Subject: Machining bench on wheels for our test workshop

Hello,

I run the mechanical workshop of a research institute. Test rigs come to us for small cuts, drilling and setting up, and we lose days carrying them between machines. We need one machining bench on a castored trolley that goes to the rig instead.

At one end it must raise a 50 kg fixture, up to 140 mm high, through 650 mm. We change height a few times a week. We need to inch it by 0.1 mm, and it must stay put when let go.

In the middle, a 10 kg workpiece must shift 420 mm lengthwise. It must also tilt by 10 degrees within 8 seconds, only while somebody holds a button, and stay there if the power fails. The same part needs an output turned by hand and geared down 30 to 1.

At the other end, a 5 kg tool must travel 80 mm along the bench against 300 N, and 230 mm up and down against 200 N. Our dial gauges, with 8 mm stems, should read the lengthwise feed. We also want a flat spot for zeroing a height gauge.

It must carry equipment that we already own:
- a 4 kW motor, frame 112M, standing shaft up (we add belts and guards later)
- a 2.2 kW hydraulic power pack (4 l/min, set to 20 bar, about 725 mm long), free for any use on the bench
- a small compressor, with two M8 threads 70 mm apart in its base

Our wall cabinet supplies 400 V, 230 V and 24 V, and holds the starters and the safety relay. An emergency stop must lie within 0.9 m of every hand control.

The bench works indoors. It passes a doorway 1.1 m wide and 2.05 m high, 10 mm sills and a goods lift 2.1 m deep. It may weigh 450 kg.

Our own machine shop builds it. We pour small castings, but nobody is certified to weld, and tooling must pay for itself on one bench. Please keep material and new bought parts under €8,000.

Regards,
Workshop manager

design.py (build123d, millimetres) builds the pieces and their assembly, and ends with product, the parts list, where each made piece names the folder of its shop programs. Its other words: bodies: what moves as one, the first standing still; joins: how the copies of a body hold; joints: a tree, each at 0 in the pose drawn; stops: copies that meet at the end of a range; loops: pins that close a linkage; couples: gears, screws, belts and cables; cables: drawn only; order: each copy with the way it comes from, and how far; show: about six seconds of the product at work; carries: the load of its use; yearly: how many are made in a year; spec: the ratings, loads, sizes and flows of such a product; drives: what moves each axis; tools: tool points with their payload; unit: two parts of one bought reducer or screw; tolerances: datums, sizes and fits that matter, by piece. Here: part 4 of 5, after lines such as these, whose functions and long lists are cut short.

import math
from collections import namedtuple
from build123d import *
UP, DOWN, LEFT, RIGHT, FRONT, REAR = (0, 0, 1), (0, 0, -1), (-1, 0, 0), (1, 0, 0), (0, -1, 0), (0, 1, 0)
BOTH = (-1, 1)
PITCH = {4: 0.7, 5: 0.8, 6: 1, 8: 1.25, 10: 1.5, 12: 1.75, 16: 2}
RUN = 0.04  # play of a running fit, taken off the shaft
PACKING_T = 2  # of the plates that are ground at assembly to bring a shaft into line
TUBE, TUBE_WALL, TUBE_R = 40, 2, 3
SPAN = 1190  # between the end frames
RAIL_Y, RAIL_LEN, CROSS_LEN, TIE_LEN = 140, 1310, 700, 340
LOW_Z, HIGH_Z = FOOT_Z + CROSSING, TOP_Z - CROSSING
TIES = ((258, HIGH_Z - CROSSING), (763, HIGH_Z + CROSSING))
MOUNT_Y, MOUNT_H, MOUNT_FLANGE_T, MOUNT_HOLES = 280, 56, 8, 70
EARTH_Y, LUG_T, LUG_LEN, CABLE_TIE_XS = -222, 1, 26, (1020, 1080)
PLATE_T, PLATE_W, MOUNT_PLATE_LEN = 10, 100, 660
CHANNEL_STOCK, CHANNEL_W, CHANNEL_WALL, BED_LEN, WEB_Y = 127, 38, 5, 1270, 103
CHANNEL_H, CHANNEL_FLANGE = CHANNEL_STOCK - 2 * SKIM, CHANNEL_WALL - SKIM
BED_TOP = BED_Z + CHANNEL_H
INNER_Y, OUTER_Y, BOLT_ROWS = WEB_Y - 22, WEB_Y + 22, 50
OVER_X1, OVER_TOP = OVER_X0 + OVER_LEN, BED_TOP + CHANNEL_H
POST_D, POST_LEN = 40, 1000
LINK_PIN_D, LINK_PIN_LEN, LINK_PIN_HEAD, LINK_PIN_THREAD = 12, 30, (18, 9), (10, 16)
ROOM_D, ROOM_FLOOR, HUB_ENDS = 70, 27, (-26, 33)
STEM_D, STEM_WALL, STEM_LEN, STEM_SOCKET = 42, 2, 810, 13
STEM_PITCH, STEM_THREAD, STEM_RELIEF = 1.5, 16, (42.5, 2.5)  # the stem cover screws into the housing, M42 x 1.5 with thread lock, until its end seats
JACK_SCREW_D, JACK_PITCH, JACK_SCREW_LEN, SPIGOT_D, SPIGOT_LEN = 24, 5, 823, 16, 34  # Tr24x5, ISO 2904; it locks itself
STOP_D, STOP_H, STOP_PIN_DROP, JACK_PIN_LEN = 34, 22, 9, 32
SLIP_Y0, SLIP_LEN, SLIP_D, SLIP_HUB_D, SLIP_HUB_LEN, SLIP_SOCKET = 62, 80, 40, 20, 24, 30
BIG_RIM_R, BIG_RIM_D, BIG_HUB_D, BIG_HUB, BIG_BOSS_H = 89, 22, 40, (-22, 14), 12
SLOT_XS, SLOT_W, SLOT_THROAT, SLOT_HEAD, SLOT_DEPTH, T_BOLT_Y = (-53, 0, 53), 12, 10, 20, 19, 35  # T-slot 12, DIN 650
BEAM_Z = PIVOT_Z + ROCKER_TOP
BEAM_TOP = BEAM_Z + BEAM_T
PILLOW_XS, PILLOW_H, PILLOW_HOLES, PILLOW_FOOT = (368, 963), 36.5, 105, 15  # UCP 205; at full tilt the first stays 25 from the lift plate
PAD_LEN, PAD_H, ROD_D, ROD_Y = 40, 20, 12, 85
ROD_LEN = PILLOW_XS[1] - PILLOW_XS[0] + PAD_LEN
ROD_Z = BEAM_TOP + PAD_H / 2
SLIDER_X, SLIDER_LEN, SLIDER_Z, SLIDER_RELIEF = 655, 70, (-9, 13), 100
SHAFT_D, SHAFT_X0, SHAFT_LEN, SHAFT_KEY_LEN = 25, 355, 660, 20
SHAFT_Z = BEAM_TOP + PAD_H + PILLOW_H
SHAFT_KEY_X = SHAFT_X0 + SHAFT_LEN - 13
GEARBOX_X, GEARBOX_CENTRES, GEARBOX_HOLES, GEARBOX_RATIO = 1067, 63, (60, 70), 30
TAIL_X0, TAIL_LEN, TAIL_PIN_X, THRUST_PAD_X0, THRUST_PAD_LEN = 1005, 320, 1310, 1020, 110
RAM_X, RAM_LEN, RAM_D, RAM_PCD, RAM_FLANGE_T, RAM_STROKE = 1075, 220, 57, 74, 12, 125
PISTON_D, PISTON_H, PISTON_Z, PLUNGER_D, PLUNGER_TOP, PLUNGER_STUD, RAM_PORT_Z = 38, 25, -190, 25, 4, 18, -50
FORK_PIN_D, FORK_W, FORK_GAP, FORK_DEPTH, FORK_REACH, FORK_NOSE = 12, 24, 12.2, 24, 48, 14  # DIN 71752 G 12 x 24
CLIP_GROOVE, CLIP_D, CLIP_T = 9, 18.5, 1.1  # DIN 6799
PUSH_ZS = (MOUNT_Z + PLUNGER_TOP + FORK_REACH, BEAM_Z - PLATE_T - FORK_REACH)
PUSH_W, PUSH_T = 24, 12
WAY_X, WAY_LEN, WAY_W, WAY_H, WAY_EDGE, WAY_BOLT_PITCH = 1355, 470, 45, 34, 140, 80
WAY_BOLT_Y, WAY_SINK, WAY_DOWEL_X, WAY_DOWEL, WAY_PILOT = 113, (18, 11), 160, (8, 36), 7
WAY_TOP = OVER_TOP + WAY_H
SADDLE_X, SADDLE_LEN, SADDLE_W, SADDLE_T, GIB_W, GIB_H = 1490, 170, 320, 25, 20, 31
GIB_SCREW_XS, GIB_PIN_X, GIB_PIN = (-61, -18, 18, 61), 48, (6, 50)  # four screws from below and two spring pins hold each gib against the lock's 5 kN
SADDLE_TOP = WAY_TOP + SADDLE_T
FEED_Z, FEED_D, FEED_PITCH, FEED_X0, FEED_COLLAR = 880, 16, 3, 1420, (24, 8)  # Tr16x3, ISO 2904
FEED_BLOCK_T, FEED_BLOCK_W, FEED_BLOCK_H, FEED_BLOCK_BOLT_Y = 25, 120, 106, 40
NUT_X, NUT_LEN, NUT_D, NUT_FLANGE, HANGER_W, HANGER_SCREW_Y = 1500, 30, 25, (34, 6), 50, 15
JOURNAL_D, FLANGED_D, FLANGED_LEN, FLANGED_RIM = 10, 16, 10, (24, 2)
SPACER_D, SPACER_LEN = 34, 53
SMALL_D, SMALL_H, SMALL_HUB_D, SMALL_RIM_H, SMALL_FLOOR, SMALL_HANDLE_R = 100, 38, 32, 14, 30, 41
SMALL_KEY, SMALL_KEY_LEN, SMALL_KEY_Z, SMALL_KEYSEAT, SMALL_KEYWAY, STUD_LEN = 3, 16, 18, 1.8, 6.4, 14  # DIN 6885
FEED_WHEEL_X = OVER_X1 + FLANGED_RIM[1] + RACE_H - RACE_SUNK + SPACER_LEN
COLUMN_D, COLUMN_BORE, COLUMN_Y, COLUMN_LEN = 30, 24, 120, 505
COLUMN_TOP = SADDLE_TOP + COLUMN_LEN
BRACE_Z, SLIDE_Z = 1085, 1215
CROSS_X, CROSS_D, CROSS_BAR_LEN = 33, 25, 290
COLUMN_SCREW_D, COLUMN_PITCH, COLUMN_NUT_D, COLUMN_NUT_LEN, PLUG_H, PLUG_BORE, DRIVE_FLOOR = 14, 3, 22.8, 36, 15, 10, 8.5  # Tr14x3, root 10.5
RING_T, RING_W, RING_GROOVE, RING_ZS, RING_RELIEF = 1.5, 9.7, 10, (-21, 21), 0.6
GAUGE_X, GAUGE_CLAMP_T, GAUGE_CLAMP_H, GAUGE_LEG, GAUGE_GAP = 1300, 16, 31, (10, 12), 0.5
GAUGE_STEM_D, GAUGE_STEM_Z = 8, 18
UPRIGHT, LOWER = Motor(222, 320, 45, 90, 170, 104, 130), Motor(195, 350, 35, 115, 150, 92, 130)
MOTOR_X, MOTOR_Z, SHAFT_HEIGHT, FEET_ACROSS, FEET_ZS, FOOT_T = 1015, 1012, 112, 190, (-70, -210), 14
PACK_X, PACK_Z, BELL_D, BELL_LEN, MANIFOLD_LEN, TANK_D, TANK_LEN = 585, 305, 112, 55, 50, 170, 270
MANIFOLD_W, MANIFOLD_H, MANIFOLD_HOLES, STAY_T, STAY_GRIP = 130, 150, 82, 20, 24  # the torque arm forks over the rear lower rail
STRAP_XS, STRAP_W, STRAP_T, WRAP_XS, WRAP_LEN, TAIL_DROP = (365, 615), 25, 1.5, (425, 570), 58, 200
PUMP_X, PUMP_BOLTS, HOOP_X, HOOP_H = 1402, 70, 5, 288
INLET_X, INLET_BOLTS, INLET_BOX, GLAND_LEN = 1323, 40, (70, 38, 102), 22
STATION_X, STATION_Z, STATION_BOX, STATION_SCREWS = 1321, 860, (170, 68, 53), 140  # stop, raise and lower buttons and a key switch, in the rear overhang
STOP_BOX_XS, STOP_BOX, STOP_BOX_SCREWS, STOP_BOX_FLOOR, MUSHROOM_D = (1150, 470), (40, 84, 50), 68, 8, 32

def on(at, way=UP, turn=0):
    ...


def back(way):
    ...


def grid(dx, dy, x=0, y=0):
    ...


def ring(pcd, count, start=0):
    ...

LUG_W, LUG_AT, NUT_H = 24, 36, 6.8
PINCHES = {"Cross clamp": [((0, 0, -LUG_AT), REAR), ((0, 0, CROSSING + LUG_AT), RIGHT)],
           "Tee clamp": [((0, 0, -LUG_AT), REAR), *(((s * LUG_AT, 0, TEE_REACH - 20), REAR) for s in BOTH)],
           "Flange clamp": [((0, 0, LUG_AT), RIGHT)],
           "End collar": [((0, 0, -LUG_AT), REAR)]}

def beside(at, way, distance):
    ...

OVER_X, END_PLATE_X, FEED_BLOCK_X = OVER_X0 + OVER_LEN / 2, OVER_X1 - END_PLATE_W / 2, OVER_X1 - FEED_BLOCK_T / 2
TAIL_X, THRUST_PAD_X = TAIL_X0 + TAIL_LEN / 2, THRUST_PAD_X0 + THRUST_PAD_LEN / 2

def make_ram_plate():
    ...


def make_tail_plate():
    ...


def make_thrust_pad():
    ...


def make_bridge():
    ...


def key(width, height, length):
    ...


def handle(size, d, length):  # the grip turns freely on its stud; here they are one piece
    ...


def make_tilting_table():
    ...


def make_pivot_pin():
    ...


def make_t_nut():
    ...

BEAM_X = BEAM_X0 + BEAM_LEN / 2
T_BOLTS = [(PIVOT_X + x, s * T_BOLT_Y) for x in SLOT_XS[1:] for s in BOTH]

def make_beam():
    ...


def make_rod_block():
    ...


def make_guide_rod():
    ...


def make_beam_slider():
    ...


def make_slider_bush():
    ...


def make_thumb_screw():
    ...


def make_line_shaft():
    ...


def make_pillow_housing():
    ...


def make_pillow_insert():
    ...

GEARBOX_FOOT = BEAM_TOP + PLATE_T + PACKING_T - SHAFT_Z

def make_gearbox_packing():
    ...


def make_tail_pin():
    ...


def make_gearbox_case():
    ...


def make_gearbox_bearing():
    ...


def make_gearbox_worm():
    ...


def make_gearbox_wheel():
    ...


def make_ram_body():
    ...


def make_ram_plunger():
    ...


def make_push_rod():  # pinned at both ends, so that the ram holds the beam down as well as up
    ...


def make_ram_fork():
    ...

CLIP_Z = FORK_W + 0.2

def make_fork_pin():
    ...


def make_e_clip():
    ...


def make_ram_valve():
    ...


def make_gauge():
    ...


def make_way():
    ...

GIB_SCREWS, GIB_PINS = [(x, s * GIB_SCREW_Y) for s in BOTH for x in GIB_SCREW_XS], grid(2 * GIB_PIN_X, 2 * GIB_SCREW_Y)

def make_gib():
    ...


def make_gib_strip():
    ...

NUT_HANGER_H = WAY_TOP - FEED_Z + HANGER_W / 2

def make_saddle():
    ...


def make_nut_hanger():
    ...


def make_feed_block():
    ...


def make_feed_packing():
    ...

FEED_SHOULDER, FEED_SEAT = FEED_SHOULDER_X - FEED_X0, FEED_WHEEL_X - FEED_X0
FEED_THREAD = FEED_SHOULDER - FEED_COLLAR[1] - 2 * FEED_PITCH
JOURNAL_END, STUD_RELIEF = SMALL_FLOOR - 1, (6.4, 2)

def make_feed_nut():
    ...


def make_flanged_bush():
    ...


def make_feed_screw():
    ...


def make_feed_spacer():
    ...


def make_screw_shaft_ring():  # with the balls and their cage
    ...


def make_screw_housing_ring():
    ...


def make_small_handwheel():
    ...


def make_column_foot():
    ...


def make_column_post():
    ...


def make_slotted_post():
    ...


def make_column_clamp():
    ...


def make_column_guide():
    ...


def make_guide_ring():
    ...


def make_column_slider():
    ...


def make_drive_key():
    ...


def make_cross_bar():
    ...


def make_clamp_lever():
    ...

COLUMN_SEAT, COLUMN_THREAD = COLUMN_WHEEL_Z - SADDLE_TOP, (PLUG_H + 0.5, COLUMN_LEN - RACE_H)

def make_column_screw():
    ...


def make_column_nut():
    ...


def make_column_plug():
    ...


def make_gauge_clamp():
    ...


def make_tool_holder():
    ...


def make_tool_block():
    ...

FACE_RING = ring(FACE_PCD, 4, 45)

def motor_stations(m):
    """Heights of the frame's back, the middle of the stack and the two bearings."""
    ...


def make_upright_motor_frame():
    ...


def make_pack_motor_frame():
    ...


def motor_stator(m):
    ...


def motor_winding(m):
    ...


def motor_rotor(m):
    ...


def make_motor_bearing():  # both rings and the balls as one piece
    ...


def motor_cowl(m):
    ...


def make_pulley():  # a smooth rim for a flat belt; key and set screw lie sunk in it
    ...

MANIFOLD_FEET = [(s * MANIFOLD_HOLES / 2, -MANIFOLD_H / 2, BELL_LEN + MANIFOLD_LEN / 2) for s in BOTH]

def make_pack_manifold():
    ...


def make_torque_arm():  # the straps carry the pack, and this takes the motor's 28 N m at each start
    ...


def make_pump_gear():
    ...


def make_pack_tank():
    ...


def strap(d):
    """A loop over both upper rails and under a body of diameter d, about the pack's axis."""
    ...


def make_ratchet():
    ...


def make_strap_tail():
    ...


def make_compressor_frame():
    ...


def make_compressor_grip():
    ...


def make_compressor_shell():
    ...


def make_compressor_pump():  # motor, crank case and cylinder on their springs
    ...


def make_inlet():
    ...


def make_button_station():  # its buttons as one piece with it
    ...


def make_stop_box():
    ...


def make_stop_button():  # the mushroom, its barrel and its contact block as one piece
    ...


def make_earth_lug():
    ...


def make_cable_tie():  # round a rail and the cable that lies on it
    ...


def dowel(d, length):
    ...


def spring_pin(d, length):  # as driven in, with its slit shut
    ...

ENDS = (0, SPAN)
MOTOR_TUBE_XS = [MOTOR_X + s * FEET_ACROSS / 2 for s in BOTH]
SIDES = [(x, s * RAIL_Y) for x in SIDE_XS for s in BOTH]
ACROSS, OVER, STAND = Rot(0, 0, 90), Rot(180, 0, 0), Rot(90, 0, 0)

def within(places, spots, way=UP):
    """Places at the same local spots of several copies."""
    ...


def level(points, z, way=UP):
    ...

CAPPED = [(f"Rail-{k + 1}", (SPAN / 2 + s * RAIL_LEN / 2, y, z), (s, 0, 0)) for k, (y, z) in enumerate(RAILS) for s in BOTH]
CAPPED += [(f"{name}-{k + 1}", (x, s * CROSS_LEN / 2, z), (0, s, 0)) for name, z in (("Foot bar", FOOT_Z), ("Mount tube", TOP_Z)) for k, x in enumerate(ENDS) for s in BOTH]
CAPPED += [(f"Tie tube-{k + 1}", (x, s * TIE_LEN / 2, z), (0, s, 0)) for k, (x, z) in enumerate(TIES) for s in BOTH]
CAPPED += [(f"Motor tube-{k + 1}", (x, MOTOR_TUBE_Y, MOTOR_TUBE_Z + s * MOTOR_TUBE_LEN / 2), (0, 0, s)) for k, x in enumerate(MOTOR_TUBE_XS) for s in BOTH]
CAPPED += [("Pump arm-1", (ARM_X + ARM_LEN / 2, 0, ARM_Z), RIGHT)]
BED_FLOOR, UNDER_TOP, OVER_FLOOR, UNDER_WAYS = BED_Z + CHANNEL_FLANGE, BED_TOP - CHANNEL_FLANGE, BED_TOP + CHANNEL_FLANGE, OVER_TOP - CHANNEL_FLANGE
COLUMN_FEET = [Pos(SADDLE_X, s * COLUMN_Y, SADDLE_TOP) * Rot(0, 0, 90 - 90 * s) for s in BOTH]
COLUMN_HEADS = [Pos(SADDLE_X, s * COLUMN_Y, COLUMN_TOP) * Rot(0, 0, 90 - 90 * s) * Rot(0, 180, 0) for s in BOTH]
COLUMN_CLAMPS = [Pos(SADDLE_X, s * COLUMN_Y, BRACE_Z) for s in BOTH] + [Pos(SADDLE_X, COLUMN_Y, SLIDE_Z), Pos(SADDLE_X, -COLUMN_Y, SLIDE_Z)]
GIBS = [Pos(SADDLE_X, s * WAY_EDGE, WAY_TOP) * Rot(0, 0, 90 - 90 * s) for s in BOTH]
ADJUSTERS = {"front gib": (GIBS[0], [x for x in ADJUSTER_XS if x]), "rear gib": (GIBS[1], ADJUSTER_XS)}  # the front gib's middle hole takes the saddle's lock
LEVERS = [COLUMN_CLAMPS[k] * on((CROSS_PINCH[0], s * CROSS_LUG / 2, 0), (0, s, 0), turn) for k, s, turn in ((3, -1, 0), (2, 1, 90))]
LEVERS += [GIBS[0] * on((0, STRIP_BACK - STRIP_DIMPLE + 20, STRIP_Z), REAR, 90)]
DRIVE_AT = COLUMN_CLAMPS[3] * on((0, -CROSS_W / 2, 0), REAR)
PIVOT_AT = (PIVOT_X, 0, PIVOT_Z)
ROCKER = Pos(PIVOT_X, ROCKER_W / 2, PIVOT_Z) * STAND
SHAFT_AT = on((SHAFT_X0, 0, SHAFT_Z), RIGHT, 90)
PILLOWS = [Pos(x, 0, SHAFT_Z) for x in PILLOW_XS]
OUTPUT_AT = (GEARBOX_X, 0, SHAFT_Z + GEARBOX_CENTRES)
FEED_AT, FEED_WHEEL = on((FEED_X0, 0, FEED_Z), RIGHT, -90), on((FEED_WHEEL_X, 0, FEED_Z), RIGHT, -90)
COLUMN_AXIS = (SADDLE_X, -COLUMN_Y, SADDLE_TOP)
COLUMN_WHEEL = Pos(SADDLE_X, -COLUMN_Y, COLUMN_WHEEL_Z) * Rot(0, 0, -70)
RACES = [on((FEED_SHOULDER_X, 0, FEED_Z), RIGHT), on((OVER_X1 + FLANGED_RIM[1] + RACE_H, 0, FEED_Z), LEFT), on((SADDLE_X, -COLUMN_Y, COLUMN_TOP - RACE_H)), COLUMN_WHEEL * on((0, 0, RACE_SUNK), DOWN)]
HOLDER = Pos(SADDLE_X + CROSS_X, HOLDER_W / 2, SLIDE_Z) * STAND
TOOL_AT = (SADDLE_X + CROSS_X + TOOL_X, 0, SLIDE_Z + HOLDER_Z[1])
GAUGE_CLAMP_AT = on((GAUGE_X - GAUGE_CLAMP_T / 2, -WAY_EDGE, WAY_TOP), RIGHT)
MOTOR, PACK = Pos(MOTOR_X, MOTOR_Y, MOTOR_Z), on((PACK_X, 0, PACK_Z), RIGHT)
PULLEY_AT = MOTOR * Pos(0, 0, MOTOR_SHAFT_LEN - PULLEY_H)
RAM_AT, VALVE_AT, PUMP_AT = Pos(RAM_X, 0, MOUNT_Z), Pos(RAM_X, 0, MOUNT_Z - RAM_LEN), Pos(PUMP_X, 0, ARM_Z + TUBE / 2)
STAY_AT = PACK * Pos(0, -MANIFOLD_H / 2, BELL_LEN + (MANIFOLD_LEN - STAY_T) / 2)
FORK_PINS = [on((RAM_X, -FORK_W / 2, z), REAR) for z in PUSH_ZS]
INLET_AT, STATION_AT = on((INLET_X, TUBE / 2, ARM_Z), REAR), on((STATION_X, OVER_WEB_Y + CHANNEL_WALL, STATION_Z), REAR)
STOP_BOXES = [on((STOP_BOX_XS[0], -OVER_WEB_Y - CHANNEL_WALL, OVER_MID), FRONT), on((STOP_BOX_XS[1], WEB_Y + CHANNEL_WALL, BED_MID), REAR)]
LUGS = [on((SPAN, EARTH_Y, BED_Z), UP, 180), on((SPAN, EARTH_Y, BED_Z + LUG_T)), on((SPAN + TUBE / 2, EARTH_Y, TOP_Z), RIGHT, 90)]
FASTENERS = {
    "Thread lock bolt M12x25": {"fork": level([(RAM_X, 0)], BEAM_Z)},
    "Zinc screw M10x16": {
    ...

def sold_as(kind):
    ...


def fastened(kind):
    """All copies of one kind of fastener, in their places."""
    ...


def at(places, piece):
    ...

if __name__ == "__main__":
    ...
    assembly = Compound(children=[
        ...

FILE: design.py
        on(PIVOT_AT, REAR) * make_pivot_pin(),  # Pivot pin-1
        ROCKER * make_tilting_table(),  # Tilting table-1
        *at(level(T_BOLTS, BEAM_Z - SLOT_THROAT - 7), make_t_nut()),  # T-nut
        Pos(BEAM_X, 0, BEAM_Z) * make_beam(),  # Beam-1
        *at([Pos(x, 0, BEAM_TOP) for x in PILLOW_XS], make_rod_block()),  # Rod block
        *at([on(((sum(PILLOW_XS) - ROD_LEN) / 2, s * ROD_Y, ROD_Z), RIGHT) for s in BOTH], make_guide_rod()),  # Guide rod
        Pos(SLIDER_X, 0, ROD_Z) * make_beam_slider(),  # Beam slider-1
        *at([on((SLIDER_X + s * SLIDER_LEN / 2, -ROD_Y, ROD_Z), (-s, 0, 0)) for s in BOTH], make_slider_bush()),  # Slider bush
        *at([on((SLIDER_X, -ROD_Y - (ROD_D - RUN) / 2 - 12, ROD_Z), FRONT), GAUGE_CLAMP_AT * on((WAY_W / 2, GAUGE_STEM_Z + GAUGE_STEM_D / 2 + 12, GAUGE_CLAMP_T / 2), REAR)], make_thumb_screw()),  # Thumb screw
        *at(PILLOWS, make_pillow_housing()),  # Pillow block
        *at(PILLOWS, make_pillow_insert()),  # Pillow insert
        SHAFT_AT * make_line_shaft(),  # Line shaft-1
        SHAFT_AT * Pos(SHAFT_D / 2 - 4, 0, SHAFT_KEY_X - SHAFT_X0) * key(8, 7, SHAFT_KEY_LEN),  # Shaft key-1
        Pos(GEARBOX_X, 0, SHAFT_Z) * make_gearbox_case(),  # Gearbox case-1
        *at([on(OUTPUT_AT, (0, s, 0)) for s in BOTH], make_gearbox_bearing()),  # Gearbox bearing
        on((GEARBOX_X, 0, SHAFT_Z), RIGHT, 90) * make_gearbox_worm(),  # Gearbox worm-1
        on(OUTPUT_AT, REAR) * make_gearbox_wheel(),  # Gearbox wheel-1
        Pos(TAIL_X, 0, BEAM_TOP) * make_tail_plate(),  # Tail plate-1
        Pos(GEARBOX_X, 0, BEAM_TOP + PLATE_T) * make_gearbox_packing(),  # Gearbox packing-1
        Pos(TAIL_PIN_X, 0, BEAM_TOP + PLATE_T) * make_tail_pin(),  # Tail pin-1
        Pos(THRUST_PAD_X, 0, BEAM_Z - PLATE_T) * make_thrust_pad(),  # Thrust pad-1
        RAM_AT * make_ram_plate(),  # Ram plate-1
        RAM_AT * make_ram_body(),  # Ram body-1
        RAM_AT * make_ram_plunger(),  # Ram plunger-1
        Pos(RAM_X, 0, PUSH_ZS[0] - PUSH_W / 2) * make_push_rod(),  # Push rod-1
        *at([Pos(RAM_X, 0, PUSH_ZS[0]), Pos(RAM_X, 0, PUSH_ZS[1]) * OVER], make_ram_fork()),  # Ram fork
        *at(FORK_PINS, make_fork_pin()),  # Fork pin
        *at(within(FORK_PINS, [(0, 0, CLIP_Z)]), make_e_clip()),  # E-clip
        VALVE_AT * make_ram_valve(),  # Ram valve-1
        VALVE_AT * on((14, -20, -28), FRONT) * make_gauge(),  # Gauge-1
        *at([Pos(WAY_X, s * WAY_EDGE, OVER_TOP) * Rot(0, 0, 90 - 90 * s) for s in BOTH], make_way()),  # Way
        *at(level([(WAY_X + x, s * WAY_BOLT_Y) for s in BOTH for x in (-WAY_DOWEL_X, WAY_DOWEL_X)], UNDER_WAYS), dowel(*WAY_DOWEL)),  # Way dowel
        Pos(SADDLE_X, 0, WAY_TOP) * make_saddle(),  # Saddle-1
        *at(GIBS, make_gib()),  # Gib
        *at(GIBS, make_gib_strip()),  # Gib strip
        *at(level([(SADDLE_X + x, y) for x, y in GIB_PINS], WAY_TOP), spring_pin(*GIB_PIN)),  # Gib pin
        Pos(NUT_X, 0, WAY_TOP - NUT_HANGER_H) * make_nut_hanger(),  # Nut hanger-1
        on((NUT_X - NUT_LEN / 2, 0, FEED_Z), RIGHT) * make_feed_nut(),  # Feed nut-1
        Pos(FEED_BLOCK_X, 0, BED_TOP) * make_feed_packing(),  # Feed packing-1
        Pos(FEED_BLOCK_X, 0, BED_TOP + PACKING_T) * make_feed_block(),  # Feed block-1
        *at([on((OVER_X1 - FEED_BLOCK_T, 0, FEED_Z), LEFT), on((OVER_X1, 0, FEED_Z), RIGHT), Pos(SADDLE_X, -COLUMN_Y, COLUMN_TOP + PLATE_T)], make_flanged_bush()),  # Flanged bush
        FEED_AT * make_feed_screw(),  # Feed screw-1
        on((FEED_WHEEL_X - SPACER_LEN, 0, FEED_Z), RIGHT) * make_feed_spacer(),  # Feed spacer-1
        *at([FEED_WHEEL, COLUMN_WHEEL], make_small_handwheel()),  # Small handwheel
        *at(within([FEED_WHEEL, COLUMN_WHEEL], [(SMALL_HANDLE_R, 0, SMALL_H)]), handle(6, 16, 55)),  # Small handle
        *at(within([FEED_WHEEL, COLUMN_WHEEL], [(JOURNAL_D / 2 - SMALL_KEYSEAT, 0, SMALL_KEY_Z)]), key(SMALL_KEY, SMALL_KEY, SMALL_KEY_LEN)),  # Wheel key
        *at(RACES, make_screw_shaft_ring()),  # Screw shaft ring
        *at(RACES, make_screw_housing_ring()),  # Screw housing ring
        *at(COLUMN_FEET + COLUMN_HEADS, make_column_foot()),  # Column foot
        Pos(*COLUMN_AXIS) * make_slotted_post(),  # Slotted post-1
        Pos(SADDLE_X, COLUMN_Y, SADDLE_TOP) * make_column_post(),  # Column post-1
        Pos(SADDLE_X, 0, COLUMN_TOP) * make_bridge(),  # Bridge-1
        *at(COLUMN_CLAMPS[:2], make_column_clamp()),  # Column clamp
        COLUMN_CLAMPS[2] * make_column_guide(),  # Column guide-1
        COLUMN_CLAMPS[3] * make_column_slider(),  # Column slider-1
        *at(within(COLUMN_CLAMPS[3:], [(0, 0, z) for z in RING_ZS]) + COLUMN_CLAMPS[2:3], make_guide_ring()),  # Guide ring
        *at(LEVERS, make_clamp_lever()),  # Clamp lever
        *at([on((SADDLE_X + CROSS_X, 0, z), REAR) for z in (BRACE_Z, SLIDE_Z)], make_cross_bar()),  # Cross bar
        Pos(*COLUMN_AXIS) * Rot(0, 0, -70) * make_column_screw(),  # Column screw-1
        COLUMN_CLAMPS[3] * make_column_nut(),  # Column nut-1
        DRIVE_AT * make_drive_key(),  # Drive key-1
        Pos(*COLUMN_AXIS) * make_column_plug(),  # Column plug-1
        HOLDER * make_tool_holder(),  # Tool holder-1
        Pos(*TOOL_AT) * make_tool_block(),  # Tool block-1
        GAUGE_CLAMP_AT * make_gauge_clamp(),  # Gauge clamp-1
        MOTOR * make_upright_motor_frame(),  # Upright motor frame-1
        MOTOR * motor_stator(UPRIGHT),  # Upright motor stator-1
        MOTOR * motor_winding(UPRIGHT),  # Upright motor winding-1
        MOTOR * motor_rotor(UPRIGHT),  # Upright motor rotor-1
        *at([MOTOR * Pos(0, 0, z) for z in motor_stations(UPRIGHT)[2]], make_motor_bearing()),  # Upright motor bearing
        MOTOR * motor_cowl(UPRIGHT),  # Upright motor cowl-1
        PULLEY_AT * make_pulley(),  # Pulley-1
        PACK * make_pack_motor_frame(),  # Pack motor frame-1
        PACK * motor_stator(LOWER),  # Pack motor stator-1
        PACK * motor_winding(LOWER),  # Pack motor winding-1
        PACK * motor_rotor(LOWER),  # Pack motor rotor-1
        *at([PACK * Pos(0, 0, z) for z in motor_stations(LOWER)[2]], make_motor_bearing()),  # Pack motor bearing
        PACK * motor_cowl(LOWER),  # Pack motor cowl-1
        PACK * make_pack_manifold(),  # Pack manifold-1
        PACK * make_pump_gear(),  # Pump gear-1
        PACK * Pos(0, 0, BELL_LEN + MANIFOLD_LEN) * make_pack_tank(),  # Pack tank-1
        STAY_AT * make_torque_arm(),  # Torque arm-1
        Pos(STRAP_XS[0], 0, PACK_Z) * strap(LOWER.d - 1),  # Motor strap-1
        Pos(STRAP_XS[1], 0, PACK_Z) * strap(BELL_D),  # Bell strap-1
        *at([Pos(x, -RAIL_Y - TUBE / 2 - STRAP_T, HIGH_Z) for x in STRAP_XS], make_ratchet()),  # Ratchet
        *at([Pos(x, -RAIL_Y, HIGH_Z) for x in WRAP_XS], make_strap_tail()),  # Strap tail
        PUMP_AT * make_compressor_frame(),  # Compressor frame-1
        PUMP_AT * on((HOOP_X, 0, HOOP_H), REAR) * make_compressor_grip(),  # Compressor grip-1
        PUMP_AT * make_compressor_shell(),  # Compressor shell-1
        PUMP_AT * make_compressor_pump(),  # Compressor pump-1
        INLET_AT * make_inlet(),  # Inlet-1
        STATION_AT * make_button_station(),  # Button station-1
        *at(STOP_BOXES, make_stop_box()),  # Stop box
        *at(within(STOP_BOXES, [(0, 0, STOP_BOX[2])]), make_stop_button()),  # Stop button
        *at(LUGS, make_earth_lug()),  # Earth lug
        *at([Pos(x, RAIL_Y, LOW_Z) for x in CABLE_TIE_XS], make_cable_tie()),  # Cable tie
        *fastened("Thread lock bolt M12x25"),  # Thread lock bolt M12x25
        *fastened("Zinc screw M10x16"),  # Zinc screw M10x16
        *fastened("Zinc screw M10x20"),  # Zinc screw M10x20
        *fastened("Zinc screw M10x40"),  # Zinc screw M10x40
        *fastened("Bolt M10x25"),  # Bolt M10x25
        *fastened("Bolt M10x45"),  # Bolt M10x45
        *fastened("Bolt M10x55"),  # Bolt M10x55
        *fastened("Thread lock bolt M10x55"),  # Thread lock bolt M10x55
        *fastened("Bolt M10x70"),  # Bolt M10x70
        *fastened("Washer M10"),  # Washer M10
        *fastened("Lock nut M10"),  # Lock nut M10
        *fastened("Nut M10"),  # Nut M10
        *fastened("Bolt M8x12"),  # Bolt M8x12
        *fastened("Bolt M8x20"),  # Bolt M8x20
        *fastened("Thread lock screw M8x20"),  # Thread lock screw M8x20
        *fastened("Bolt M8x25"),  # Bolt M8x25
        *fastened("Bolt M8x30"),  # Bolt M8x30
        *fastened("Bolt M8x35"),  # Bolt M8x35
        *fastened("Thread lock bolt M8x35"),  # Thread lock bolt M8x35
        *fastened("Thread lock bolt M8x50"),  # Thread lock bolt M8x50
        *fastened("Bolt M8x55"),  # Bolt M8x55
        *fastened("Bolt M8x65"),  # Bolt M8x65
        *fastened("Lock nut M8"),  # Lock nut M8
        *fastened("Washer M8"),  # Washer M8
        *fastened("Nut M8"),  # Nut M8
        *fastened("Nut M6"),  # Nut M6
        *fastened("Screw M8x100"),  # Screw M8x100
        *fastened("Zinc screw M8x30"),  # Zinc screw M8x30
        *fastened("Screw M8x30"),  # Screw M8x30
        *fastened("Screw M8x40"),  # Screw M8x40
        *fastened("Thread lock screw M6x16"),  # Thread lock screw M6x16
        *fastened("Zinc screw M6x20"),  # Zinc screw M6x20
        *fastened("Screw M6x20"),  # Screw M6x20
        *fastened("Screw M6x45"),  # Screw M6x45
        *fastened("Screw M6x70"),  # Screw M6x70
        *fastened("Screw M5x20"),  # Screw M5x20
        *fastened("Screw M4x12"),  # Screw M4x12
        *fastened("Set screw M8x25"),  # Set screw M8x25
        *fastened("Set screw M8x10"),  # Set screw M8x10
        *fastened("Set screw M8x12"),  # Set screw M8x12
        *fastened("Thread lock set screw M8x12"),  # Thread lock set screw M8x12
        *fastened("Set screw M6x25"),  # Set screw M6x25
        *fastened("Set screw M6x12"),  # Set screw M6x12
        *fastened("Set screw M6x8"),  # Set screw M6x8
        *fastened("Set screw M5x5"),  # Set screw M5x5
    ])


# ---------------------------------------------------------------- the product

def some(name, *numbers):
    return [f"{name}-{k}" for k in numbers]


def every(name, count):
    return some(name, *range(1, count + 1))


def one(*names):
    return [f"{name}-1" for name in names]


def job(kind, *jobs):
    """The names of the fasteners of one kind that do these jobs."""
    named = [j for j, places in FASTENERS[kind].items() for _ in places]
    return [f"{kind}-{k + 1}" for k, j in enumerate(named) if j in jobs]


def put(copies, way=UP, travel=80, **more):
    return {"put": [copies] if isinstance(copies, str) else copies, "from": way, "travel": travel, **more}


def each(copies, way=UP, travel=80):
    return [put(c, way, travel) for c in copies]


def group(name, steps, way=UP, travel=200):
    return [{"group": name, "steps": steps}, put(f"@{name}", way, travel)]


def drive_in(kind, *jobs, only=slice(None), via=lambda at: (), length=None):
    """Steps that bring fasteners in along their own axes; via: the further moves that lead out of a hollow."""
    places = [p for j, spots in FASTENERS[kind].items() if j in jobs for p in spots]
    ways = {}
    for name, p in list(zip(job(kind, *jobs), places))[only]:
        ways.setdefault((tuple(round(v) for v in p.z_axis.direction), via(p.position)), []).append(name)
    length = length or int(kind.partition("x")[2] or 14) + 2
    return [{"put": names, "path": [[length * v for v in way], *moves]} if moves else put(names, way, length) for (way, moves), names in ways.items()]


def out_of_channel(at):
    """Sideways from an outer channel; from an inner one to the middle of the bed, and down."""
    side = math.copysign(1, at.Y)
    return ((0, side * 80, 0),) if abs(at.Y) > WEB_Y else ((0, -side * INNER_Y, 0), (0, 0, -CHANNEL_H - 40))


def away_sideways(at):
    return ((0, math.copysign(150, at.Y), 0),)


def away_from(x):
    return lambda at: ((math.copysign(120, at.X - x), 0, 0),)


def made(name, material, finish):
    return {name: {"folder": name.lower().replace(" ", "_"), "material": material, "finish": finish}}


def bought(name, listed_as, finish, material, grams=None, threads=None):
    return {name: {"bought": listed_as, "finish": finish, "material": material, **({"grams": grams} if grams else {}), **({"threads": threads} if threads else {})}}


def thread(d, start, end, male=False, pitch=None):
    return {"male": male, "d": d, "pitch": pitch or PITCH[d], "from": start, "to": end}


def stud(seat):
    return thread(8, [0, 0, seat + JOURNAL_END + STUD_RELIEF[1]], [0, 0, seat + JOURNAL_END + STUD_LEN], True)


STEEL, C45, SHAFTING, ALUMINIUM, BRONZE, IRON, STAINLESS = "mild steel S235", "steel C45", "hardened shaft steel", "aluminium 6061-T6", "phosphor bronze", "cast iron", "stainless steel 304"
BLACK, RED, ZINC, BRIGHT, SILVER, CHARCOAL = "#141418 paint", "#8e1c24 paint", "zinc steel", "steel", "aluminium", "#34363c paint"
MADE = [
    (("Foot bar",), "structural steel S355", ZINC),
    (("Rail", "Mount tube", "End upright", "Side upright", "Tie tube", "Motor tube", "Pump arm", "Large sleeve", "Small sleeve"), STEEL, ZINC),
    (("Mount plate", "Front outer channel", "Front inner channel", "Rear inner channel", "Rear outer channel", "Front overhang", "Rear overhang", "End plate", "Short post plate", "Long post plate",
      "Short top plate", "Long top plate", "Top tie", "Idle plate", "Lift plate", "Jack plate", "Tail plate", "Ram plate", "Thrust pad", "Lift link", "Cross web"), STEEL, BLACK),
    (("Bearer", "Outrigger", "Pivot bracket", "Beam", "Feed block", "Small handwheel"), ALUMINIUM, BLACK),
    (("Post clamp", "Bushing block", "Tool bar", "Rod block", "Beam slider", "Nut hanger", "Feed spacer", "Column foot", "Bridge", "Setting disc", "Torque arm"), ALUMINIUM, SILVER),
    (("Column clamp", "Column guide", "Column slider", "Tool holder", "Gauge clamp"), ALUMINIUM, CHARCOAL),
    (("Post",), SHAFTING, BRIGHT),
    (("Worm", "Crank shaft", "Pivot pin", "Line shaft", "Push rod", "Feed screw", "Screw head", "Stop collar", "Drive key", "Tail pin", "End washer"), C45, BRIGHT),
    (("Feed packing", "Gearbox packing"), STEEL, BRIGHT),
    (("Guide rod", "Slotted post", "Column post", "Cross bar"), STAINLESS, "stainless steel"),
    (("Worm wheel", "Bush", "Flanged bush", "Feed nut", "Column nut", "Column plug", "Gib strip"), BRONZE, "bronze"),
    (("Jack housing",), IRON, RED),
    (("Jack cap", "Worm cover", "Stem cover"), STEEL, RED),
    (("Tilting table",), IRON, "#7d6f5e paint"),
    (("Way", "Saddle", "Gib"), IRON, "cast iron"),
    (("Pulley",), STEEL, "blackened steel"),
    (("Tool block",), ALUMINIUM, "#e6e2d0 paint"),
    (("Carriage packer",), "pine", "pine"),
]
CASTOR, MOUNT = "swivel castor 100 mm, 140 high, plate holes 80 x 60, with wheel brake, 200 kg", "captive anti-vibration mount, 150 kg"
SPINDLE_MOTOR = "induction motor 112M, 4 pole, 4 kW, 400 V three-phase, 1440 rpm, 26 N m"
PACK_MOTOR = "induction motor 100L B14, 4 pole, 2.2 kW, 230 V single-phase, 1430 rpm, 14.5 N m"
POWER_PACK = "hydraulic gear pump unit 4 l/min, 100 bar, with 5 l tank and a relief valve set to 20 bar"
GEARBOX, PILLOW, RAM = "worm gearbox 30:1, hollow input 25, double output shaft", "pillow block bearing UCP 205", "hydraulic cylinder, double acting, bore 38, rod 25, stroke 125, 100 bar"
COMPRESSOR, THRUST, RATCHET = "quiet air compressor 230 V 135 W", "thrust ball bearing 51107", "ratchet strap 25 mm"
RACE = "thrust ball bearing 51100"
SLIP = "friction slip coupling 40 x 80, bores 12 with pin holes, adjustable from 0.2 to 3 N m, set to 0.7 N m"
STOP_BUTTON = "latching emergency stop button 24 V with two break contacts, in a narrow die-cast box with a cable gland"
PIECES = [made(name, material, finish) for names, material, finish in MADE for name in names]
PIECES += [{kind: {"bought": sold_as(kind), "finish": "blackened steel" if "crew" in kind and "Zinc" not in kind else ZINC}} for kind in FASTENERS]
PIECES += [
    bought("Tube cap", "ribbed cap for square tube 40 x 2", "black plastic", "HDPE"),
    *[bought(kind, f"{kind.lower()} for square tube 40, with captive M8 nuts", SILVER, "aluminium A380", grams, [thread(8, beside(at, way, -LUG_W / 2), beside(at, way, -LUG_W / 2 - NUT_H)) for at, way in PINCHES[kind]])
      for kind, grams in (("Cross clamp", 440), ("Tee clamp", 500), ("Flange clamp", 430), ("End collar", 230))],
    bought("Castor plate", CASTOR, ZINC, STEEL, 330), bought("Castor fork", CASTOR, ZINC, STEEL, 450), bought("Castor pedal", CASTOR, ZINC, STEEL, 110), bought("Castor wheel", CASTOR, "#7a3d1e plastic", "PA6", 260),
    bought("Mount housing", MOUNT, "#c9bd55 paint", STEEL, 380, [thread(8, [x, y, 0], [x, y, -MOUNT_FLANGE_T]) for x, y in grid(MOUNT_HOLES, MOUNT_HOLES)]),
    bought("Mount rubber", MOUNT, "black rubber", "rubber NR", 45),
    bought("Mount base", MOUNT, "#c9bd55 paint", STEEL, 240, [thread(10, [0, 0, -MOUNT_H], [0, 0, 18 - MOUNT_H])]),
    # With 50 kg over the jack the carriage tilts by 9 N m, which loads each bushing as 0.5 kN would; with the load 100 off centre, by 58 N m, as 3.4 kN would
    bought("Ball bushing", "linear ball bushing 40 x 62 x 80, heavy series with a rigid steel shell, C 8.2 kN, C0 6.35 kN", BRIGHT, "bearing steel 100Cr6", 700),
    bought("Wiper", "rubber-covered wiper seal 40 x 62 x 5", "black rubber", "rubber NBR"),
    bought("Worm seal", "rubber-covered shaft seal 15 x 23 x 3", "black rubber", "rubber NBR"),
    bought("Grease nipple", "grease nipple DIN 71412 A, M6 x 1", ZINC, STEEL, None, [thread(6, [0, 0, 0], [0, 0, -5.5], True)]),
    bought("Screw shaft ring", RACE, BRIGHT, "bearing steel 100Cr6", 12), bought("Screw housing ring", RACE, BRIGHT, "bearing steel 100Cr6", 8),
    bought("Slider bush", "wrapped plain bearing ISO 3547, 12 x 14 x 15, steel backed, PTFE lined", "tin", STEEL),
    {"Guide ring": {"bought": "slit guide ring of PTFE and bronze, 30 x 33 x 9.7", "finish": "#5a4632 plastic", "material": "PTFE", "flexible": True}},
    bought("Link pin", f"shoulder screw ISO 7379 {LINK_PIN_D} x {LINK_PIN_LEN}, M{LINK_PIN_THREAD[0]}, 12.9, with thread lock", "blackened steel", "alloy steel 42CrMo4", None,
           [thread(LINK_PIN_THREAD[0], [0, 0, 0], [0, 0, -LINK_PIN_THREAD[1]], True)]),
    {"Way dowel": {"bought": "ISO2338 {}x{}".format(*WAY_DOWEL)}, "E-clip": {"bought": f"DIN6799 {CLIP_GROOVE}"}},
    bought("Ram fork", "fork head DIN 71752 G 12 x 24", ZINC, "free-cutting steel 11SMnPb30", None, [thread(12, [0, 0, -FORK_REACH], [0, 0, -FORK_DEPTH])]),
    bought("Fork pin", "clevis pin 12 x 29 with a groove", ZINC, "free-cutting steel 11SMnPb30"),
    {"Worm bearing inner": {"bought": "BEARING 6202"}, "Worm bearing outer": {"bought": "BEARING 6202"}},
    bought("Thrust shaft ring", THRUST, BRIGHT, "bearing steel 100Cr6", 50), bought("Thrust housing ring", THRUST, BRIGHT, "bearing steel 100Cr6", 30),
    bought("Jack screw", f"rolled lead screw Tr24x5, {STOP_H + JACK_SCREW_LEN + SPIGOT_LEN} long, ends machined", BRIGHT, C45, None, [thread(JACK_SCREW_D, [0, 0, 0], [0, 0, -JACK_SCREW_LEN], True, JACK_PITCH), thread(8, [0, 0, SPIGOT_LEN], [0, 0, SPIGOT_LEN - 18])]),
    bought("Column screw", f"rolled lead screw Tr14x3, {COLUMN_SEAT + JOURNAL_END + STUD_LEN - 2:g} long, ends machined", BRIGHT, C45, None,
           [thread(COLUMN_SCREW_D, [0, 0, COLUMN_THREAD[0]], [0, 0, COLUMN_THREAD[1]], True, COLUMN_PITCH), stud(COLUMN_SEAT)]),
    bought("Stem plug", "ribbed plug for round tube 42 x 2", "#8e1c24 plastic", "TPE"),
    *[bought(name, f"slotted spring pin ISO 8752 {d} x {length}", "blackened steel", "spring steel") for name, d, length in (("Jack pin", 6, JACK_PIN_LEN), ("Crank pin", 4, SLIP_HUB_D), ("Gib pin", *GIB_PIN))],
    bought("Slip coupling hub", SLIP, "blackened steel", C45), bought("Slip coupling drum", SLIP, "blackened steel", C45),
    bought("Handwheel key", "parallel key DIN 6885 A 5 x 5 x 25", BRIGHT, C45), bought("Shaft key", "parallel key DIN 6885 A 8 x 7 x 20", BRIGHT, C45), bought("Wheel key", "parallel key DIN 6885 A 3 x 3 x 16", BRIGHT, C45),
    bought("Earth lug", "crimp ring terminal DIN 46234, M8, 6 mm2", "tin", "copper"), bought("Cable tie", "cable tie 200 x 4.8", "black plastic", "PA6"),
    bought("Jack handwheel", "spoked aluminium handwheel 200 mm, bore 16 with a keyway of 5, M8 thread for its handle", SILVER, "aluminium A356", None,
           [thread(8, [BIG_RIM_R, 0, BIG_BOSS_H], [BIG_RIM_R, 0, BIG_BOSS_H - 14])]),
    bought("Jack handle", "revolving handle 24 x 100, M8", "black plastic", "PA6", 90, [thread(8, [0, 0, 0], [0, 0, -12], True)]),
    bought("Small handle", "revolving handle 16 x 55, M6", "black plastic", "PA6", 25, [thread(6, [0, 0, 0], [0, 0, -9], True)]),
    bought("Thumb screw", "knurled thumb screw DIN 464 M6 x 12", ZINC, STEEL, None, [thread(6, [0, 0, 0], [0, 0, -12], True)]),
    bought("Clamp lever", "adjustable clamp lever M6 x 20", "#8a8c90 paint", "zinc", 45, [thread(6, [0, 0, 0], [0, 0, -20], True)]),
    bought("T-nut", "T-slot nut DIN 508 M10 x 12", "blackened steel", C45, None, [thread(10, [0, 0, 0], [0, 0, 14])]),
    bought("Pillow block", PILLOW, "#56688a paint", IRON, 680), bought("Pillow insert", PILLOW, BRIGHT, "bearing steel 100Cr6", 120, [thread(5, [17, 0, SHAFT_D / 2], [17, 0, 17])]),
    bought("Gearbox case", GEARBOX, "#c8202c paint", "aluminium A380", 1500, [thread(8, [x, y, GEARBOX_FOOT], [x, y, GEARBOX_FOOT + 14]) for x, y in grid(*GEARBOX_HOLES)]),
    bought("Gearbox bearing", GEARBOX, "#55565a paint", STEEL, 280), bought("Gearbox worm", GEARBOX, BRIGHT, "case-hardening steel 16MnCr5", 900), bought("Gearbox wheel", GEARBOX, BRIGHT, BRONZE, 1800),
    bought("Ram body", RAM, "#c4b416 paint", C45, 3400, [thread(16, [0, 0, -RAM_LEN], [0, 0, 16 - RAM_LEN], pitch=1.5), *(thread(8, [x, y, 0], [x, y, -RAM_FLANGE_T]) for x, y in ring(RAM_PCD, 4, 45))]),
    bought("Ram plunger", RAM, "chrome", C45, 890, [thread(12, [0, 0, PLUNGER_TOP], [0, 0, PLUNGER_TOP + PLUNGER_STUD], True)]),
    bought("Ram valve", "hydraulic valve block: 4/3 solenoid valve 24 V, open to the tank at rest, a pilot check valve in each line, flow regulator 1.4 l/min, rod side relieved at 5 bar", BLACK, ALUMINIUM, 2200,
           [thread(16, [0, 0, 0], [0, 0, 14], True, 1.5), thread(10, [14, -20, -28], [14, -8, -28], pitch=1)]),
    bought("Gauge", "pressure gauge 50 mm, 40 bar, M10x1", "stainless steel", STAINLESS, 120, [thread(10, [0, 0, 0], [0, 0, -10], True, 1)]),
    bought("Upright motor frame", SPINDLE_MOTOR, "#b9b7b4 paint", "aluminium A380", 6200), bought("Upright motor stator", SPINDLE_MOTOR, BRIGHT, "electrical steel M400-50A", 11000),
    bought("Upright motor winding", SPINDLE_MOTOR, "copper", "copper", 3800), bought("Upright motor rotor", SPINDLE_MOTOR, BRIGHT, C45, 9400),
    bought("Upright motor bearing", SPINDLE_MOTOR, BRIGHT, "bearing steel 100Cr6", 200), bought("Upright motor cowl", SPINDLE_MOTOR, "#1c1c22 plastic", "PP", 300),
    bought("Pack motor frame", PACK_MOTOR, BLACK, "aluminium A380", 5400, [thread(8, [x, y, 0], [x, y, -14]) for x, y in FACE_RING]), bought("Pack motor stator", PACK_MOTOR, BRIGHT, "electrical steel M400-50A", 8200),
    bought("Pack motor winding", PACK_MOTOR, "copper", "copper", 2900), bought("Pack motor rotor", PACK_MOTOR, BRIGHT, C45, 7400),
    bought("Pack motor bearing", PACK_MOTOR, BRIGHT, "bearing steel 100Cr6", 200), bought("Pack motor cowl", PACK_MOTOR, "#141418 plastic", "PP", 260),
    bought("Pack manifold", POWER_PACK, SILVER, ALUMINIUM, 4000, [thread(8, foot, beside(foot, REAR, 18)) for foot in MANIFOLD_FEET]),
    bought("Pump gear", POWER_PACK, BRIGHT, "case-hardening steel 16MnCr5", 550), bought("Pack tank", POWER_PACK, BLACK, "steel DC01", 2600),
    bought("Motor strap", RATCHET, "#e03a30 fabric", "fabric", 45), bought("Bell strap", RATCHET, "#e03a30 fabric", "fabric", 45),
    bought("Strap tail", RATCHET, "#e03a30 fabric", "fabric", 50), bought("Ratchet", RATCHET, "blackened steel", STEEL, 180),
    bought("Compressor frame", COMPRESSOR, "#c8281e paint", STEEL, 2400, [thread(8, [s * PUMP_BOLTS / 2, 0, 0], [s * PUMP_BOLTS / 2, 0, 12]) for s in BOTH]),
    bought("Compressor grip", COMPRESSOR, "black rubber", "rubber NR"), bought("Compressor shell", COMPRESSOR, "#55595c paint", "steel DC01", 3200), bought("Compressor pump", COMPRESSOR, "cast iron", IRON, 5400),
    bought("Inlet", "mains inlet socket, 6 poles of 40 A, 12 poles of 10 A and earth, 400 V and 230 V, keyed, in a box with seven cable glands", "#8a8c90 paint", "aluminium A380", 460,
           [thread(8, [s * INLET_BOLTS / 2, 0, 0], [s * INLET_BOLTS / 2, 0, 13]) for s in BOTH]),
    bought("Button station", "push-button station 24 V: latching emergency stop with two break contacts, hold-to-run buttons for raise and lower, and a key switch", "#e2b818 plastic", "PC", 380,
           [thread(4, [s * STATION_SCREWS / 2, 0, 0], [s * STATION_SCREWS / 2, 0, 9]) for s in BOTH]),
    bought("Stop box", STOP_BUTTON, "#e2b818 paint", "aluminium A380", 160), bought("Stop button", STOP_BUTTON, "#c8202c plastic", "PA6", 60),
]
PIECES = {name: piece for entry in PIECES for name, piece in entry.items()}
PIECES["Worm wheel"]["threads"] = [thread(JACK_SCREW_D, [0, 0, HUB_ENDS[0]], [0, 0, HUB_ENDS[1]], False, JACK_PITCH)]
PIECES["Jack housing"]["threads"] = [thread(STEM_D, [0, 0, 0], [0, 0, STEM_SOCKET - STEM_RELIEF[1]], False, STEM_PITCH)]
PIECES["Stem cover"]["threads"] = [thread(STEM_D, [0, 0, STEM_LEN], [0, 0, STEM_LEN - STEM_THREAD], True, STEM_PITCH)]
PIECES["Feed nut"]["threads"] = [thread(FEED_D, [0, 0, 0], [0, 0, NUT_LEN + NUT_FLANGE[1]], False, FEED_PITCH)]

PIECES["Feed screw"]["threads"] = [thread(FEED_D, [0, 0, 0], [0, 0, FEED_THREAD], True, FEED_PITCH), stud(FEED_SEAT)]
PIECES["Column nut"]["threads"] = [thread(COLUMN_SCREW_D, [0, 0, -COLUMN_NUT_LEN / 2], [0, 0, COLUMN_NUT_LEN / 2], False, COLUMN_PITCH)]

SPINDLE_PARTS = one(*(f"Upright motor {p}" for p in ("frame", "stator", "winding", "rotor", "cowl"))) + every("Upright motor bearing", 2)
PACK_PARTS = one(*(f"Pack motor {p}" for p in ("frame", "stator", "winding", "rotor", "cowl"))) + every("Pack motor bearing", 2)
GEARBOX_PARTS = one("Gearbox case", "Gearbox worm", "Gearbox wheel") + every("Gearbox bearing", 2)
BLOCK_FASTENERS = "Screw M8x100", "Washer M8", "Lock nut M8"


def bushing_unit(k):
    return [f"Bushing block-{k}", f"Ball bushing-{k}", *some("Wiper", 2 * k - 1, 2 * k), f"Set screw M8x25-{k}"]


def block_bolts(slide):
    return [name for kind in BLOCK_FASTENERS for name in job(kind, slide)]


def wheel_fittings(k, name):
    return [f"{piece}-{k}" for piece in ("Small handwheel", "Small handle", "Wheel key")] + some("Screw shaft ring", 2 * k - 1, 2 * k) + job("Washer M8", name) + job("Lock nut M8", name)


def fork(k):
    return [f"{piece}-{k}" for piece in ("Ram fork", "Fork pin", "E-clip")]


BODIES = {
    "frame": one("Rail"),
    "idle slide": bushing_unit(1) + bushing_unit(2) + one("Idle plate", "Link pin") + block_bolts("idle"),
    "carriage": bushing_unit(3) + bushing_unit(4) + one("Lift plate", "Tool bar", "Jack plate", "Lift link", "Jack screw", "Screw head", "Stop collar") + every("Jack pin", 2) + block_bolts("lift") + job("Screw M8x40", "tool bar")
    + job("Bolt M8x25", "jack plate", "screw end", "lift link") + job("Bolt M8x30", "screw head") + job("Nut M8", "screw head"),
    "jack worm": one("Worm", "Slip coupling hub", "Slip coupling drum", "Crank shaft", "Handwheel key", "Jack handwheel", "Jack handle", "End washer") + every("Crank pin", 2) + every("Worm bearing inner", 2)
    + job("Thread lock screw M6x16", "handwheel"),
    "jack wheel": one("Worm wheel") + every("Thrust shaft ring", 2),
    "beam": one("Tilting table", "Pivot pin", "Beam", "Gearbox case", "Gearbox packing", "Tail plate", "Tail pin", "Thrust pad") + every("T-nut", 4) + every("Rod block", 2) + every("Guide rod", 2) + every("Pillow block", 2)
    + every("Gearbox bearing", 2) + job("Bolt M10x45", "beam") + job("Bolt M10x55", "pillows") + job("Bolt M8x65", "gearbox")
    + job("Washer M10", "pillows") + job("Screw M6x20", "tail pin") + job("Set screw M8x10", "pivot") + job("Set screw M6x8", "rods") + fork(2) + job("Thread lock bolt M12x25", "fork"),
    "beam slider": one("Beam slider", "Thumb screw") + every("Slider bush", 2),
    "line shaft": one("Line shaft", "Shaft key", "Gearbox worm") + every("Pillow insert", 2) + job("Set screw M5x5", "pillows"),
    "gearbox output": one("Gearbox wheel"),
    "plunger": one("Ram plunger") + fork(1),
    "push rod": one("Push rod"),
    "feed screw": one("Feed screw", "Feed spacer") + wheel_fittings(1, "feed wheel") + ["End washer-2"] + job("Thread lock screw M6x16", "feed stop"),
    "saddle": one("Saddle", "Nut hanger", "Feed nut", "Slotted post", "Column post", "Bridge", "Cross bar", "Column plug") + every("Gib", 2) + every("Gib strip", 2) + every("Gib pin", 4) + every("Column foot", 4) + every("Column clamp", 2)
    + ["Flanged bush-3", "Clamp lever-3"] + some("Screw housing ring", 3, 4) + job("Screw M8x40", "nut hanger") + job("Screw M6x45", "gibs") + job("Set screw M6x25", *ADJUSTERS) + job("Nut M6", *ADJUSTERS)
    + job("Set screw M6x12", "feed nut") + job("Zinc screw M6x20", "column feet", "column heads", "foot pinch", "head pinch") + job("Screw M6x20", "brace posts", "brace bar"),
    "column screw": one("Column screw") + wheel_fittings(2, "column wheel"),
    "column slide": one("Column slider", "Column guide", "Drive key", "Column nut", "Tool holder", "Tool block") + every("Guide ring", 3) + every("Clamp lever", 2) + ["Cross bar-2"]
    + job("Screw M6x20", "slide bar") + job("Screw M6x70", "tool block") + job("Set screw M8x10", "holder") + job("Set screw M8x12", "tool") + job("Screw M4x12", "drive key"),
    "spindle": one("Upright motor rotor", "Pulley") + job("Thread lock set screw M8x12", "pulley"),
    "pump rotor": one("Pack motor rotor", "Pump gear"),
    **{f"castor {part} {k}": [f"Castor {part}-{k}"] for k in range(1, 5) for part in ("fork", "wheel", "pedal")},
}

# Which tubes each trolley clamp grips
GRIPS = [(f"Cross clamp-{4 * e + 2 * s + high + 1}", tube) for e in (0, 1) for s in (0, 1) for high in (0, 1) for tube in (f"Rail-{2 * high + s + 1}", f"{('Foot bar', 'Mount tube')[high]}-{e + 1}")]
GRIPS += [(f"Cross clamp-{9 + 2 * t + s}", tube) for t in (0, 1) for s in (0, 1) for tube in (f"Rail-{3 + s}", f"Tie tube-{t + 1}")]
GRIPS += [(f"Cross clamp-{13 + 2 * t + high}", tube) for t in (0, 1) for high in (0, 1) for tube in (f"Rail-{1 + 2 * high}", f"Motor tube-{t + 1}")]
GRIPS += [(f"Tee clamp-{2 * e + high + 1}", tube) for e in (0, 1) for high in (0, 1) for tube in (f"End upright-{e + 1}", f"{('Foot bar', 'Mount tube')[high]}-{e + 1}")]
GRIPS += [(f"Tee clamp-{5 + 2 * k + high}", tube) for k in range(4) for high in (0, 1) for tube in (f"Side upright-{k + 1}", f"Rail-{2 * high + k % 2 + 1}")]
GRIPS += [("Tee clamp-13", "End upright-2"), ("Tee clamp-13", "Pump arm-1"), ("End collar-1", "Pump arm-1")] + [(f"Flange clamp-{k + 1}", f"Foot bar-{k // 2 + 1}") for k in range(4)]
GRIPS += [(f"Post clamp-{k + 1}", f"Post-{k % 4 + 1}") for k in range(8)]
GRIPS += [(f"Column foot-{k + 1}", ("Slotted post-1", "Column post-1")[k % 2]) for k in range(4)]
GRIPS += [("Column clamp-1", "Slotted post-1"), ("Column clamp-2", "Column post-1"), ("Column clamp-1", "Cross bar-1"), ("Column clamp-2", "Cross bar-1"), ("Column guide-1", "Cross bar-2"), ("Column slider-1", "Cross bar-2")]
PRESSED = [(f"Tube cap-{k + 1}", tube) for k, (tube, _, _) in enumerate(CAPPED)] + [("Stem plug-1", "Stem cover-1")]  # they hold by ribs that aren't drawn
PRESSED += [("Pack tank-1", "Pack manifold-1")]  # it comes on its neck with an O-ring and a band clamp
PRESSED += [(f"Wiper-{k + 1}", f"Bushing block-{k // 2 + 1}") for k in range(8)] + [(f"Worm bearing inner-{k}", "Worm-1") for k in (1, 2)]
PRESSED += [("Bush-1", "Outrigger-1"), ("Bush-2", "Pivot bracket-1"), ("Bush-3", "Pivot bracket-2"), ("Feed nut-1", "Nut hanger-1"), ("Flanged bush-1", "Feed block-1"), ("Flanged bush-2", "Feed block-1"), ("Flanged bush-3", "Bridge-1")]
PRESSED += [(pin, piece) for pin, pieces in (("Jack pin-1", one("Screw head", "Jack screw")), ("Jack pin-2", one("Stop collar", "Jack screw")),
                                            ("Crank pin-1", one("Slip coupling hub", "Worm")), ("Crank pin-2", one("Slip coupling drum", "Crank shaft"))) for piece in pieces]
PRESSED += [(f"Gib pin-{k + 1}", piece) for k in range(4) for piece in ("Saddle-1", f"Gib-{k % 2 + 1}")]
PRESSED += [(f"Worm seal-{k}", f"Worm cover-{k}") for k in (1, 2)] + [(bush, "Beam slider-1") for bush in every("Slider bush", 2)]
PRESSED += [(f"Way dowel-{k + 1}", f"Way-{k // 2 + 1}") for k in range(4)]
TIED = [(s, t) for s in one("Motor strap", "Bell strap") for t in some("Rail", 3, 4)] + [("Motor strap-1", "Pack motor frame-1"), ("Bell strap-1", "Pack manifold-1")] + [(t, "Rail-3") for t in every("Strap tail", 2)]
TIED += [(t, "Rail-2") for t in every("Cable tie", 2)]
JOINS = [[*pair, kind] for kind, pairs in (("clamp", GRIPS), ("press", PRESSED), ("tie", TIED)) for pair in pairs]
# The packers are planed to height at assembly
JOINS += [[p, "Long post plate-1", "rests"] for p in every("Carriage packer", 2)]


def clamp_on(name, way=UP, travel=80):
    """A tube clamp goes on with its pinch bolts slack."""
    return group(f"{name.lower()} with bolts", [{"put": [name]}, *drive_in("Bolt M8x35", name)], way, travel)


def end_frame(e):
    """A foot bar with its castors, the upright and the mount tube; e: 0 at the tower, 1 at the overhang."""
    steps = [{"put": [f"Foot bar-{e + 1}"]}, *clamp_on(f"Tee clamp-{2 * e + 1}", REAR, 400), put(f"End upright-{e + 1}")]
    steps += [*clamp_on("Tee clamp-13", UP, 320), put("Pump arm-1", RIGHT), *clamp_on("End collar-1", RIGHT)] * e + [*clamp_on(f"Tee clamp-{2 * e + 2}"), put(f"Mount tube-{e + 1}", REAR, 400)]
    for s, way in enumerate((FRONT, REAR)):
        k = 2 * e + s + 1
        steps += clamp_on(f"Cross clamp-{2 * k - 1}", way, 260) + clamp_on(f"Cross clamp-{2 * k}", way, 260) + clamp_on(f"Flange clamp-{k}", way)
        steps += [put([f"Castor {p}-{k}" for p in ("plate", "fork", "wheel", "pedal")], DOWN, 30)]
    bolts = slice(8 * e, 8 * e + 8)
    return steps + drive_in("Bolt M8x25", "castors", only=bolts) + drive_in("Lock nut M8", "castors", only=bolts, via=away_from(ENDS[e]), length=11.5)


def slid_on(name, tube, clamps, ways, x):
    """A tube with its two clamps, slid along the rails from their open ends."""
    return group(name, [{"put": [tube]}, *(s for c, way in zip(clamps, ways) for s in clamp_on(c, way, 460))], RIGHT, SPAN + 120 - x)


def side_uprights(first):
    return [s for k in (first, first + 1) for s in slid_on(f"side upright {k + 1}", f"Side upright-{k + 1}", some("Tee clamp", 5 + 2 * k, 6 + 2 * k), (DOWN, UP), SIDES[k][0])]


def onto_posts(*numbers):
    """Each bushing block is filled on the bench and goes onto its post alone."""
    steps = []
    for k in numbers:
        low, high = some("Wiper", 2 * k - 1, 2 * k)[::1 if k in (1, 4) else -1]
        steps += group(f"bushing {k}", [{"put": [f"Bushing block-{k}"]}, put(f"Ball bushing-{k}", UP, 100), put(low, DOWN, 10), put(high, UP, 10), *drive_in("Set screw M8x25", "bushings", only=slice(k - 1, k))], UP, POST_LEN)
    return steps


def bolt_blocks(slide):
    return [step for kind in BLOCK_FASTENERS for step in drive_in(kind, slide, length=None if "Screw" in kind else 26)]


TROLLEY = [*end_frame(0), put(every("Rail", 4), RIGHT, 120), *side_uprights(0)]
TROLLEY += [s for t in (0, 1) for s in slid_on(f"tie {t + 1}", f"Tie tube-{t + 1}", some("Cross clamp", 9 + 2 * t, 10 + 2 * t), (FRONT, REAR), TIES[t][0])] + side_uprights(2)
TROLLEY += [s for t in (0, 1) for s in slid_on(f"motor tube {t + 1}", f"Motor tube-{t + 1}", some("Cross clamp", 13 + 2 * t, 14 + 2 * t), (DOWN, UP), MOTOR_TUBE_XS[t])]
# For service the power pack comes out at the rear: one upright is slackened and slid 190 mm along its rails
TROLLEY += group("power pack", [{"put": PACK_PARTS}, put(one("Pack manifold", "Pump gear"), RIGHT), *drive_in("Thread lock screw M8x20", "pump", via=away_sideways), put("Pack tank-1", RIGHT, 100)], RIGHT, 1100)
TROLLEY += [{"put": one("Motor strap", "Bell strap") + every("Strap tail", 2) + every("Cable tie", 2), "in_place": "tied"}, put(every("Ratchet", 2), FRONT)]
TROLLEY += [{"put": one("Torque arm"), "path": [[0, -STAY_GRIP - 1, 0], [0, 0, -100]]}, *drive_in("Thread lock bolt M8x35", "torque arm")]
TROLLEY += group("right end", end_frame(1), RIGHT, 120)
TROLLEY += [put([f"Tube cap-{k + 1}" for k, cap in enumerate(CAPPED) if cap[2] == way], way, 20) for way in (LEFT, RIGHT, FRONT, REAR, UP, DOWN)]
TROLLEY += [put(some("Small sleeve", 1, 2), DOWN, TUBE), put(some("Small sleeve", 3, 4), FRONT, TUBE), put("Small sleeve-5", LEFT, TUBE), put(every("Large sleeve", 4), DOWN, TUBE), put(some("Large sleeve", 5, 6, 7, 8), REAR, TUBE)]
TROLLEY += [*drive_in("Bolt M8x55", "earth", via=away_sideways), put("Earth lug-3", RIGHT, 20), *drive_in("Lock nut M8", "earth"), put("Inlet-1", REAR, 20), *drive_in("Thread lock bolt M8x50", "inlet")]
TROLLEY += [put(one("Compressor frame", "Compressor grip", "Compressor shell", "Compressor pump")), *drive_in("Thread lock bolt M8x50", "compressor")]
TROLLEY += [put([f"Mount {p}-{k}" for p in ("housing", "rubber", "base")]) for k in range(1, 5)] + drive_in("Thread lock bolt M10x55", "mounts")
TROLLEY += [put(SPINDLE_PARTS, FRONT, 30), *drive_in("Bolt M10x70", "motor"), *drive_in("Washer M10", "motor", via=away_from(MOTOR_X)), *drive_in("Lock nut M10", "motor", via=away_from(MOTOR_X)),
            put("Pulley-1", UP, 50), *drive_in("Thread lock set screw M8x12", "pulley")]

TILT_BASE = [{"put": one("Tilting table")}, put("Pivot pin-1", FRONT, 170), *drive_in("Set screw M8x10", "pivot"), put(some("T-nut", 1, 3), FRONT, 40), put(some("T-nut", 2, 4), REAR, 40)]
TILT_BASE += [s for k, way in ((1, FRONT), (2, REAR)) for s in group(f"bracket {k}", [{"put": [f"Pivot bracket-{k}"]}, put(f"Bush-{k + 1}", back(way), 40)], way, 50)]
RAM_STEPS = [{"put": one("Ram body", "Ram plunger")}, put("Ram plate-1"), *drive_in("Bolt M8x20", "ram"), put("Ram valve-1", DOWN, 20), put("Gauge-1", FRONT, 20),
             put("Ram fork-1", UP, 30), put("Push rod-1", UP, 30), put("Fork pin-1", FRONT, 35), put("E-clip-1", LEFT, 25)]
REAR_OVERHANG = [{"put": one("Rear overhang")}, put("Button station-1", REAR), *drive_in("Screw M4x12", "station")]
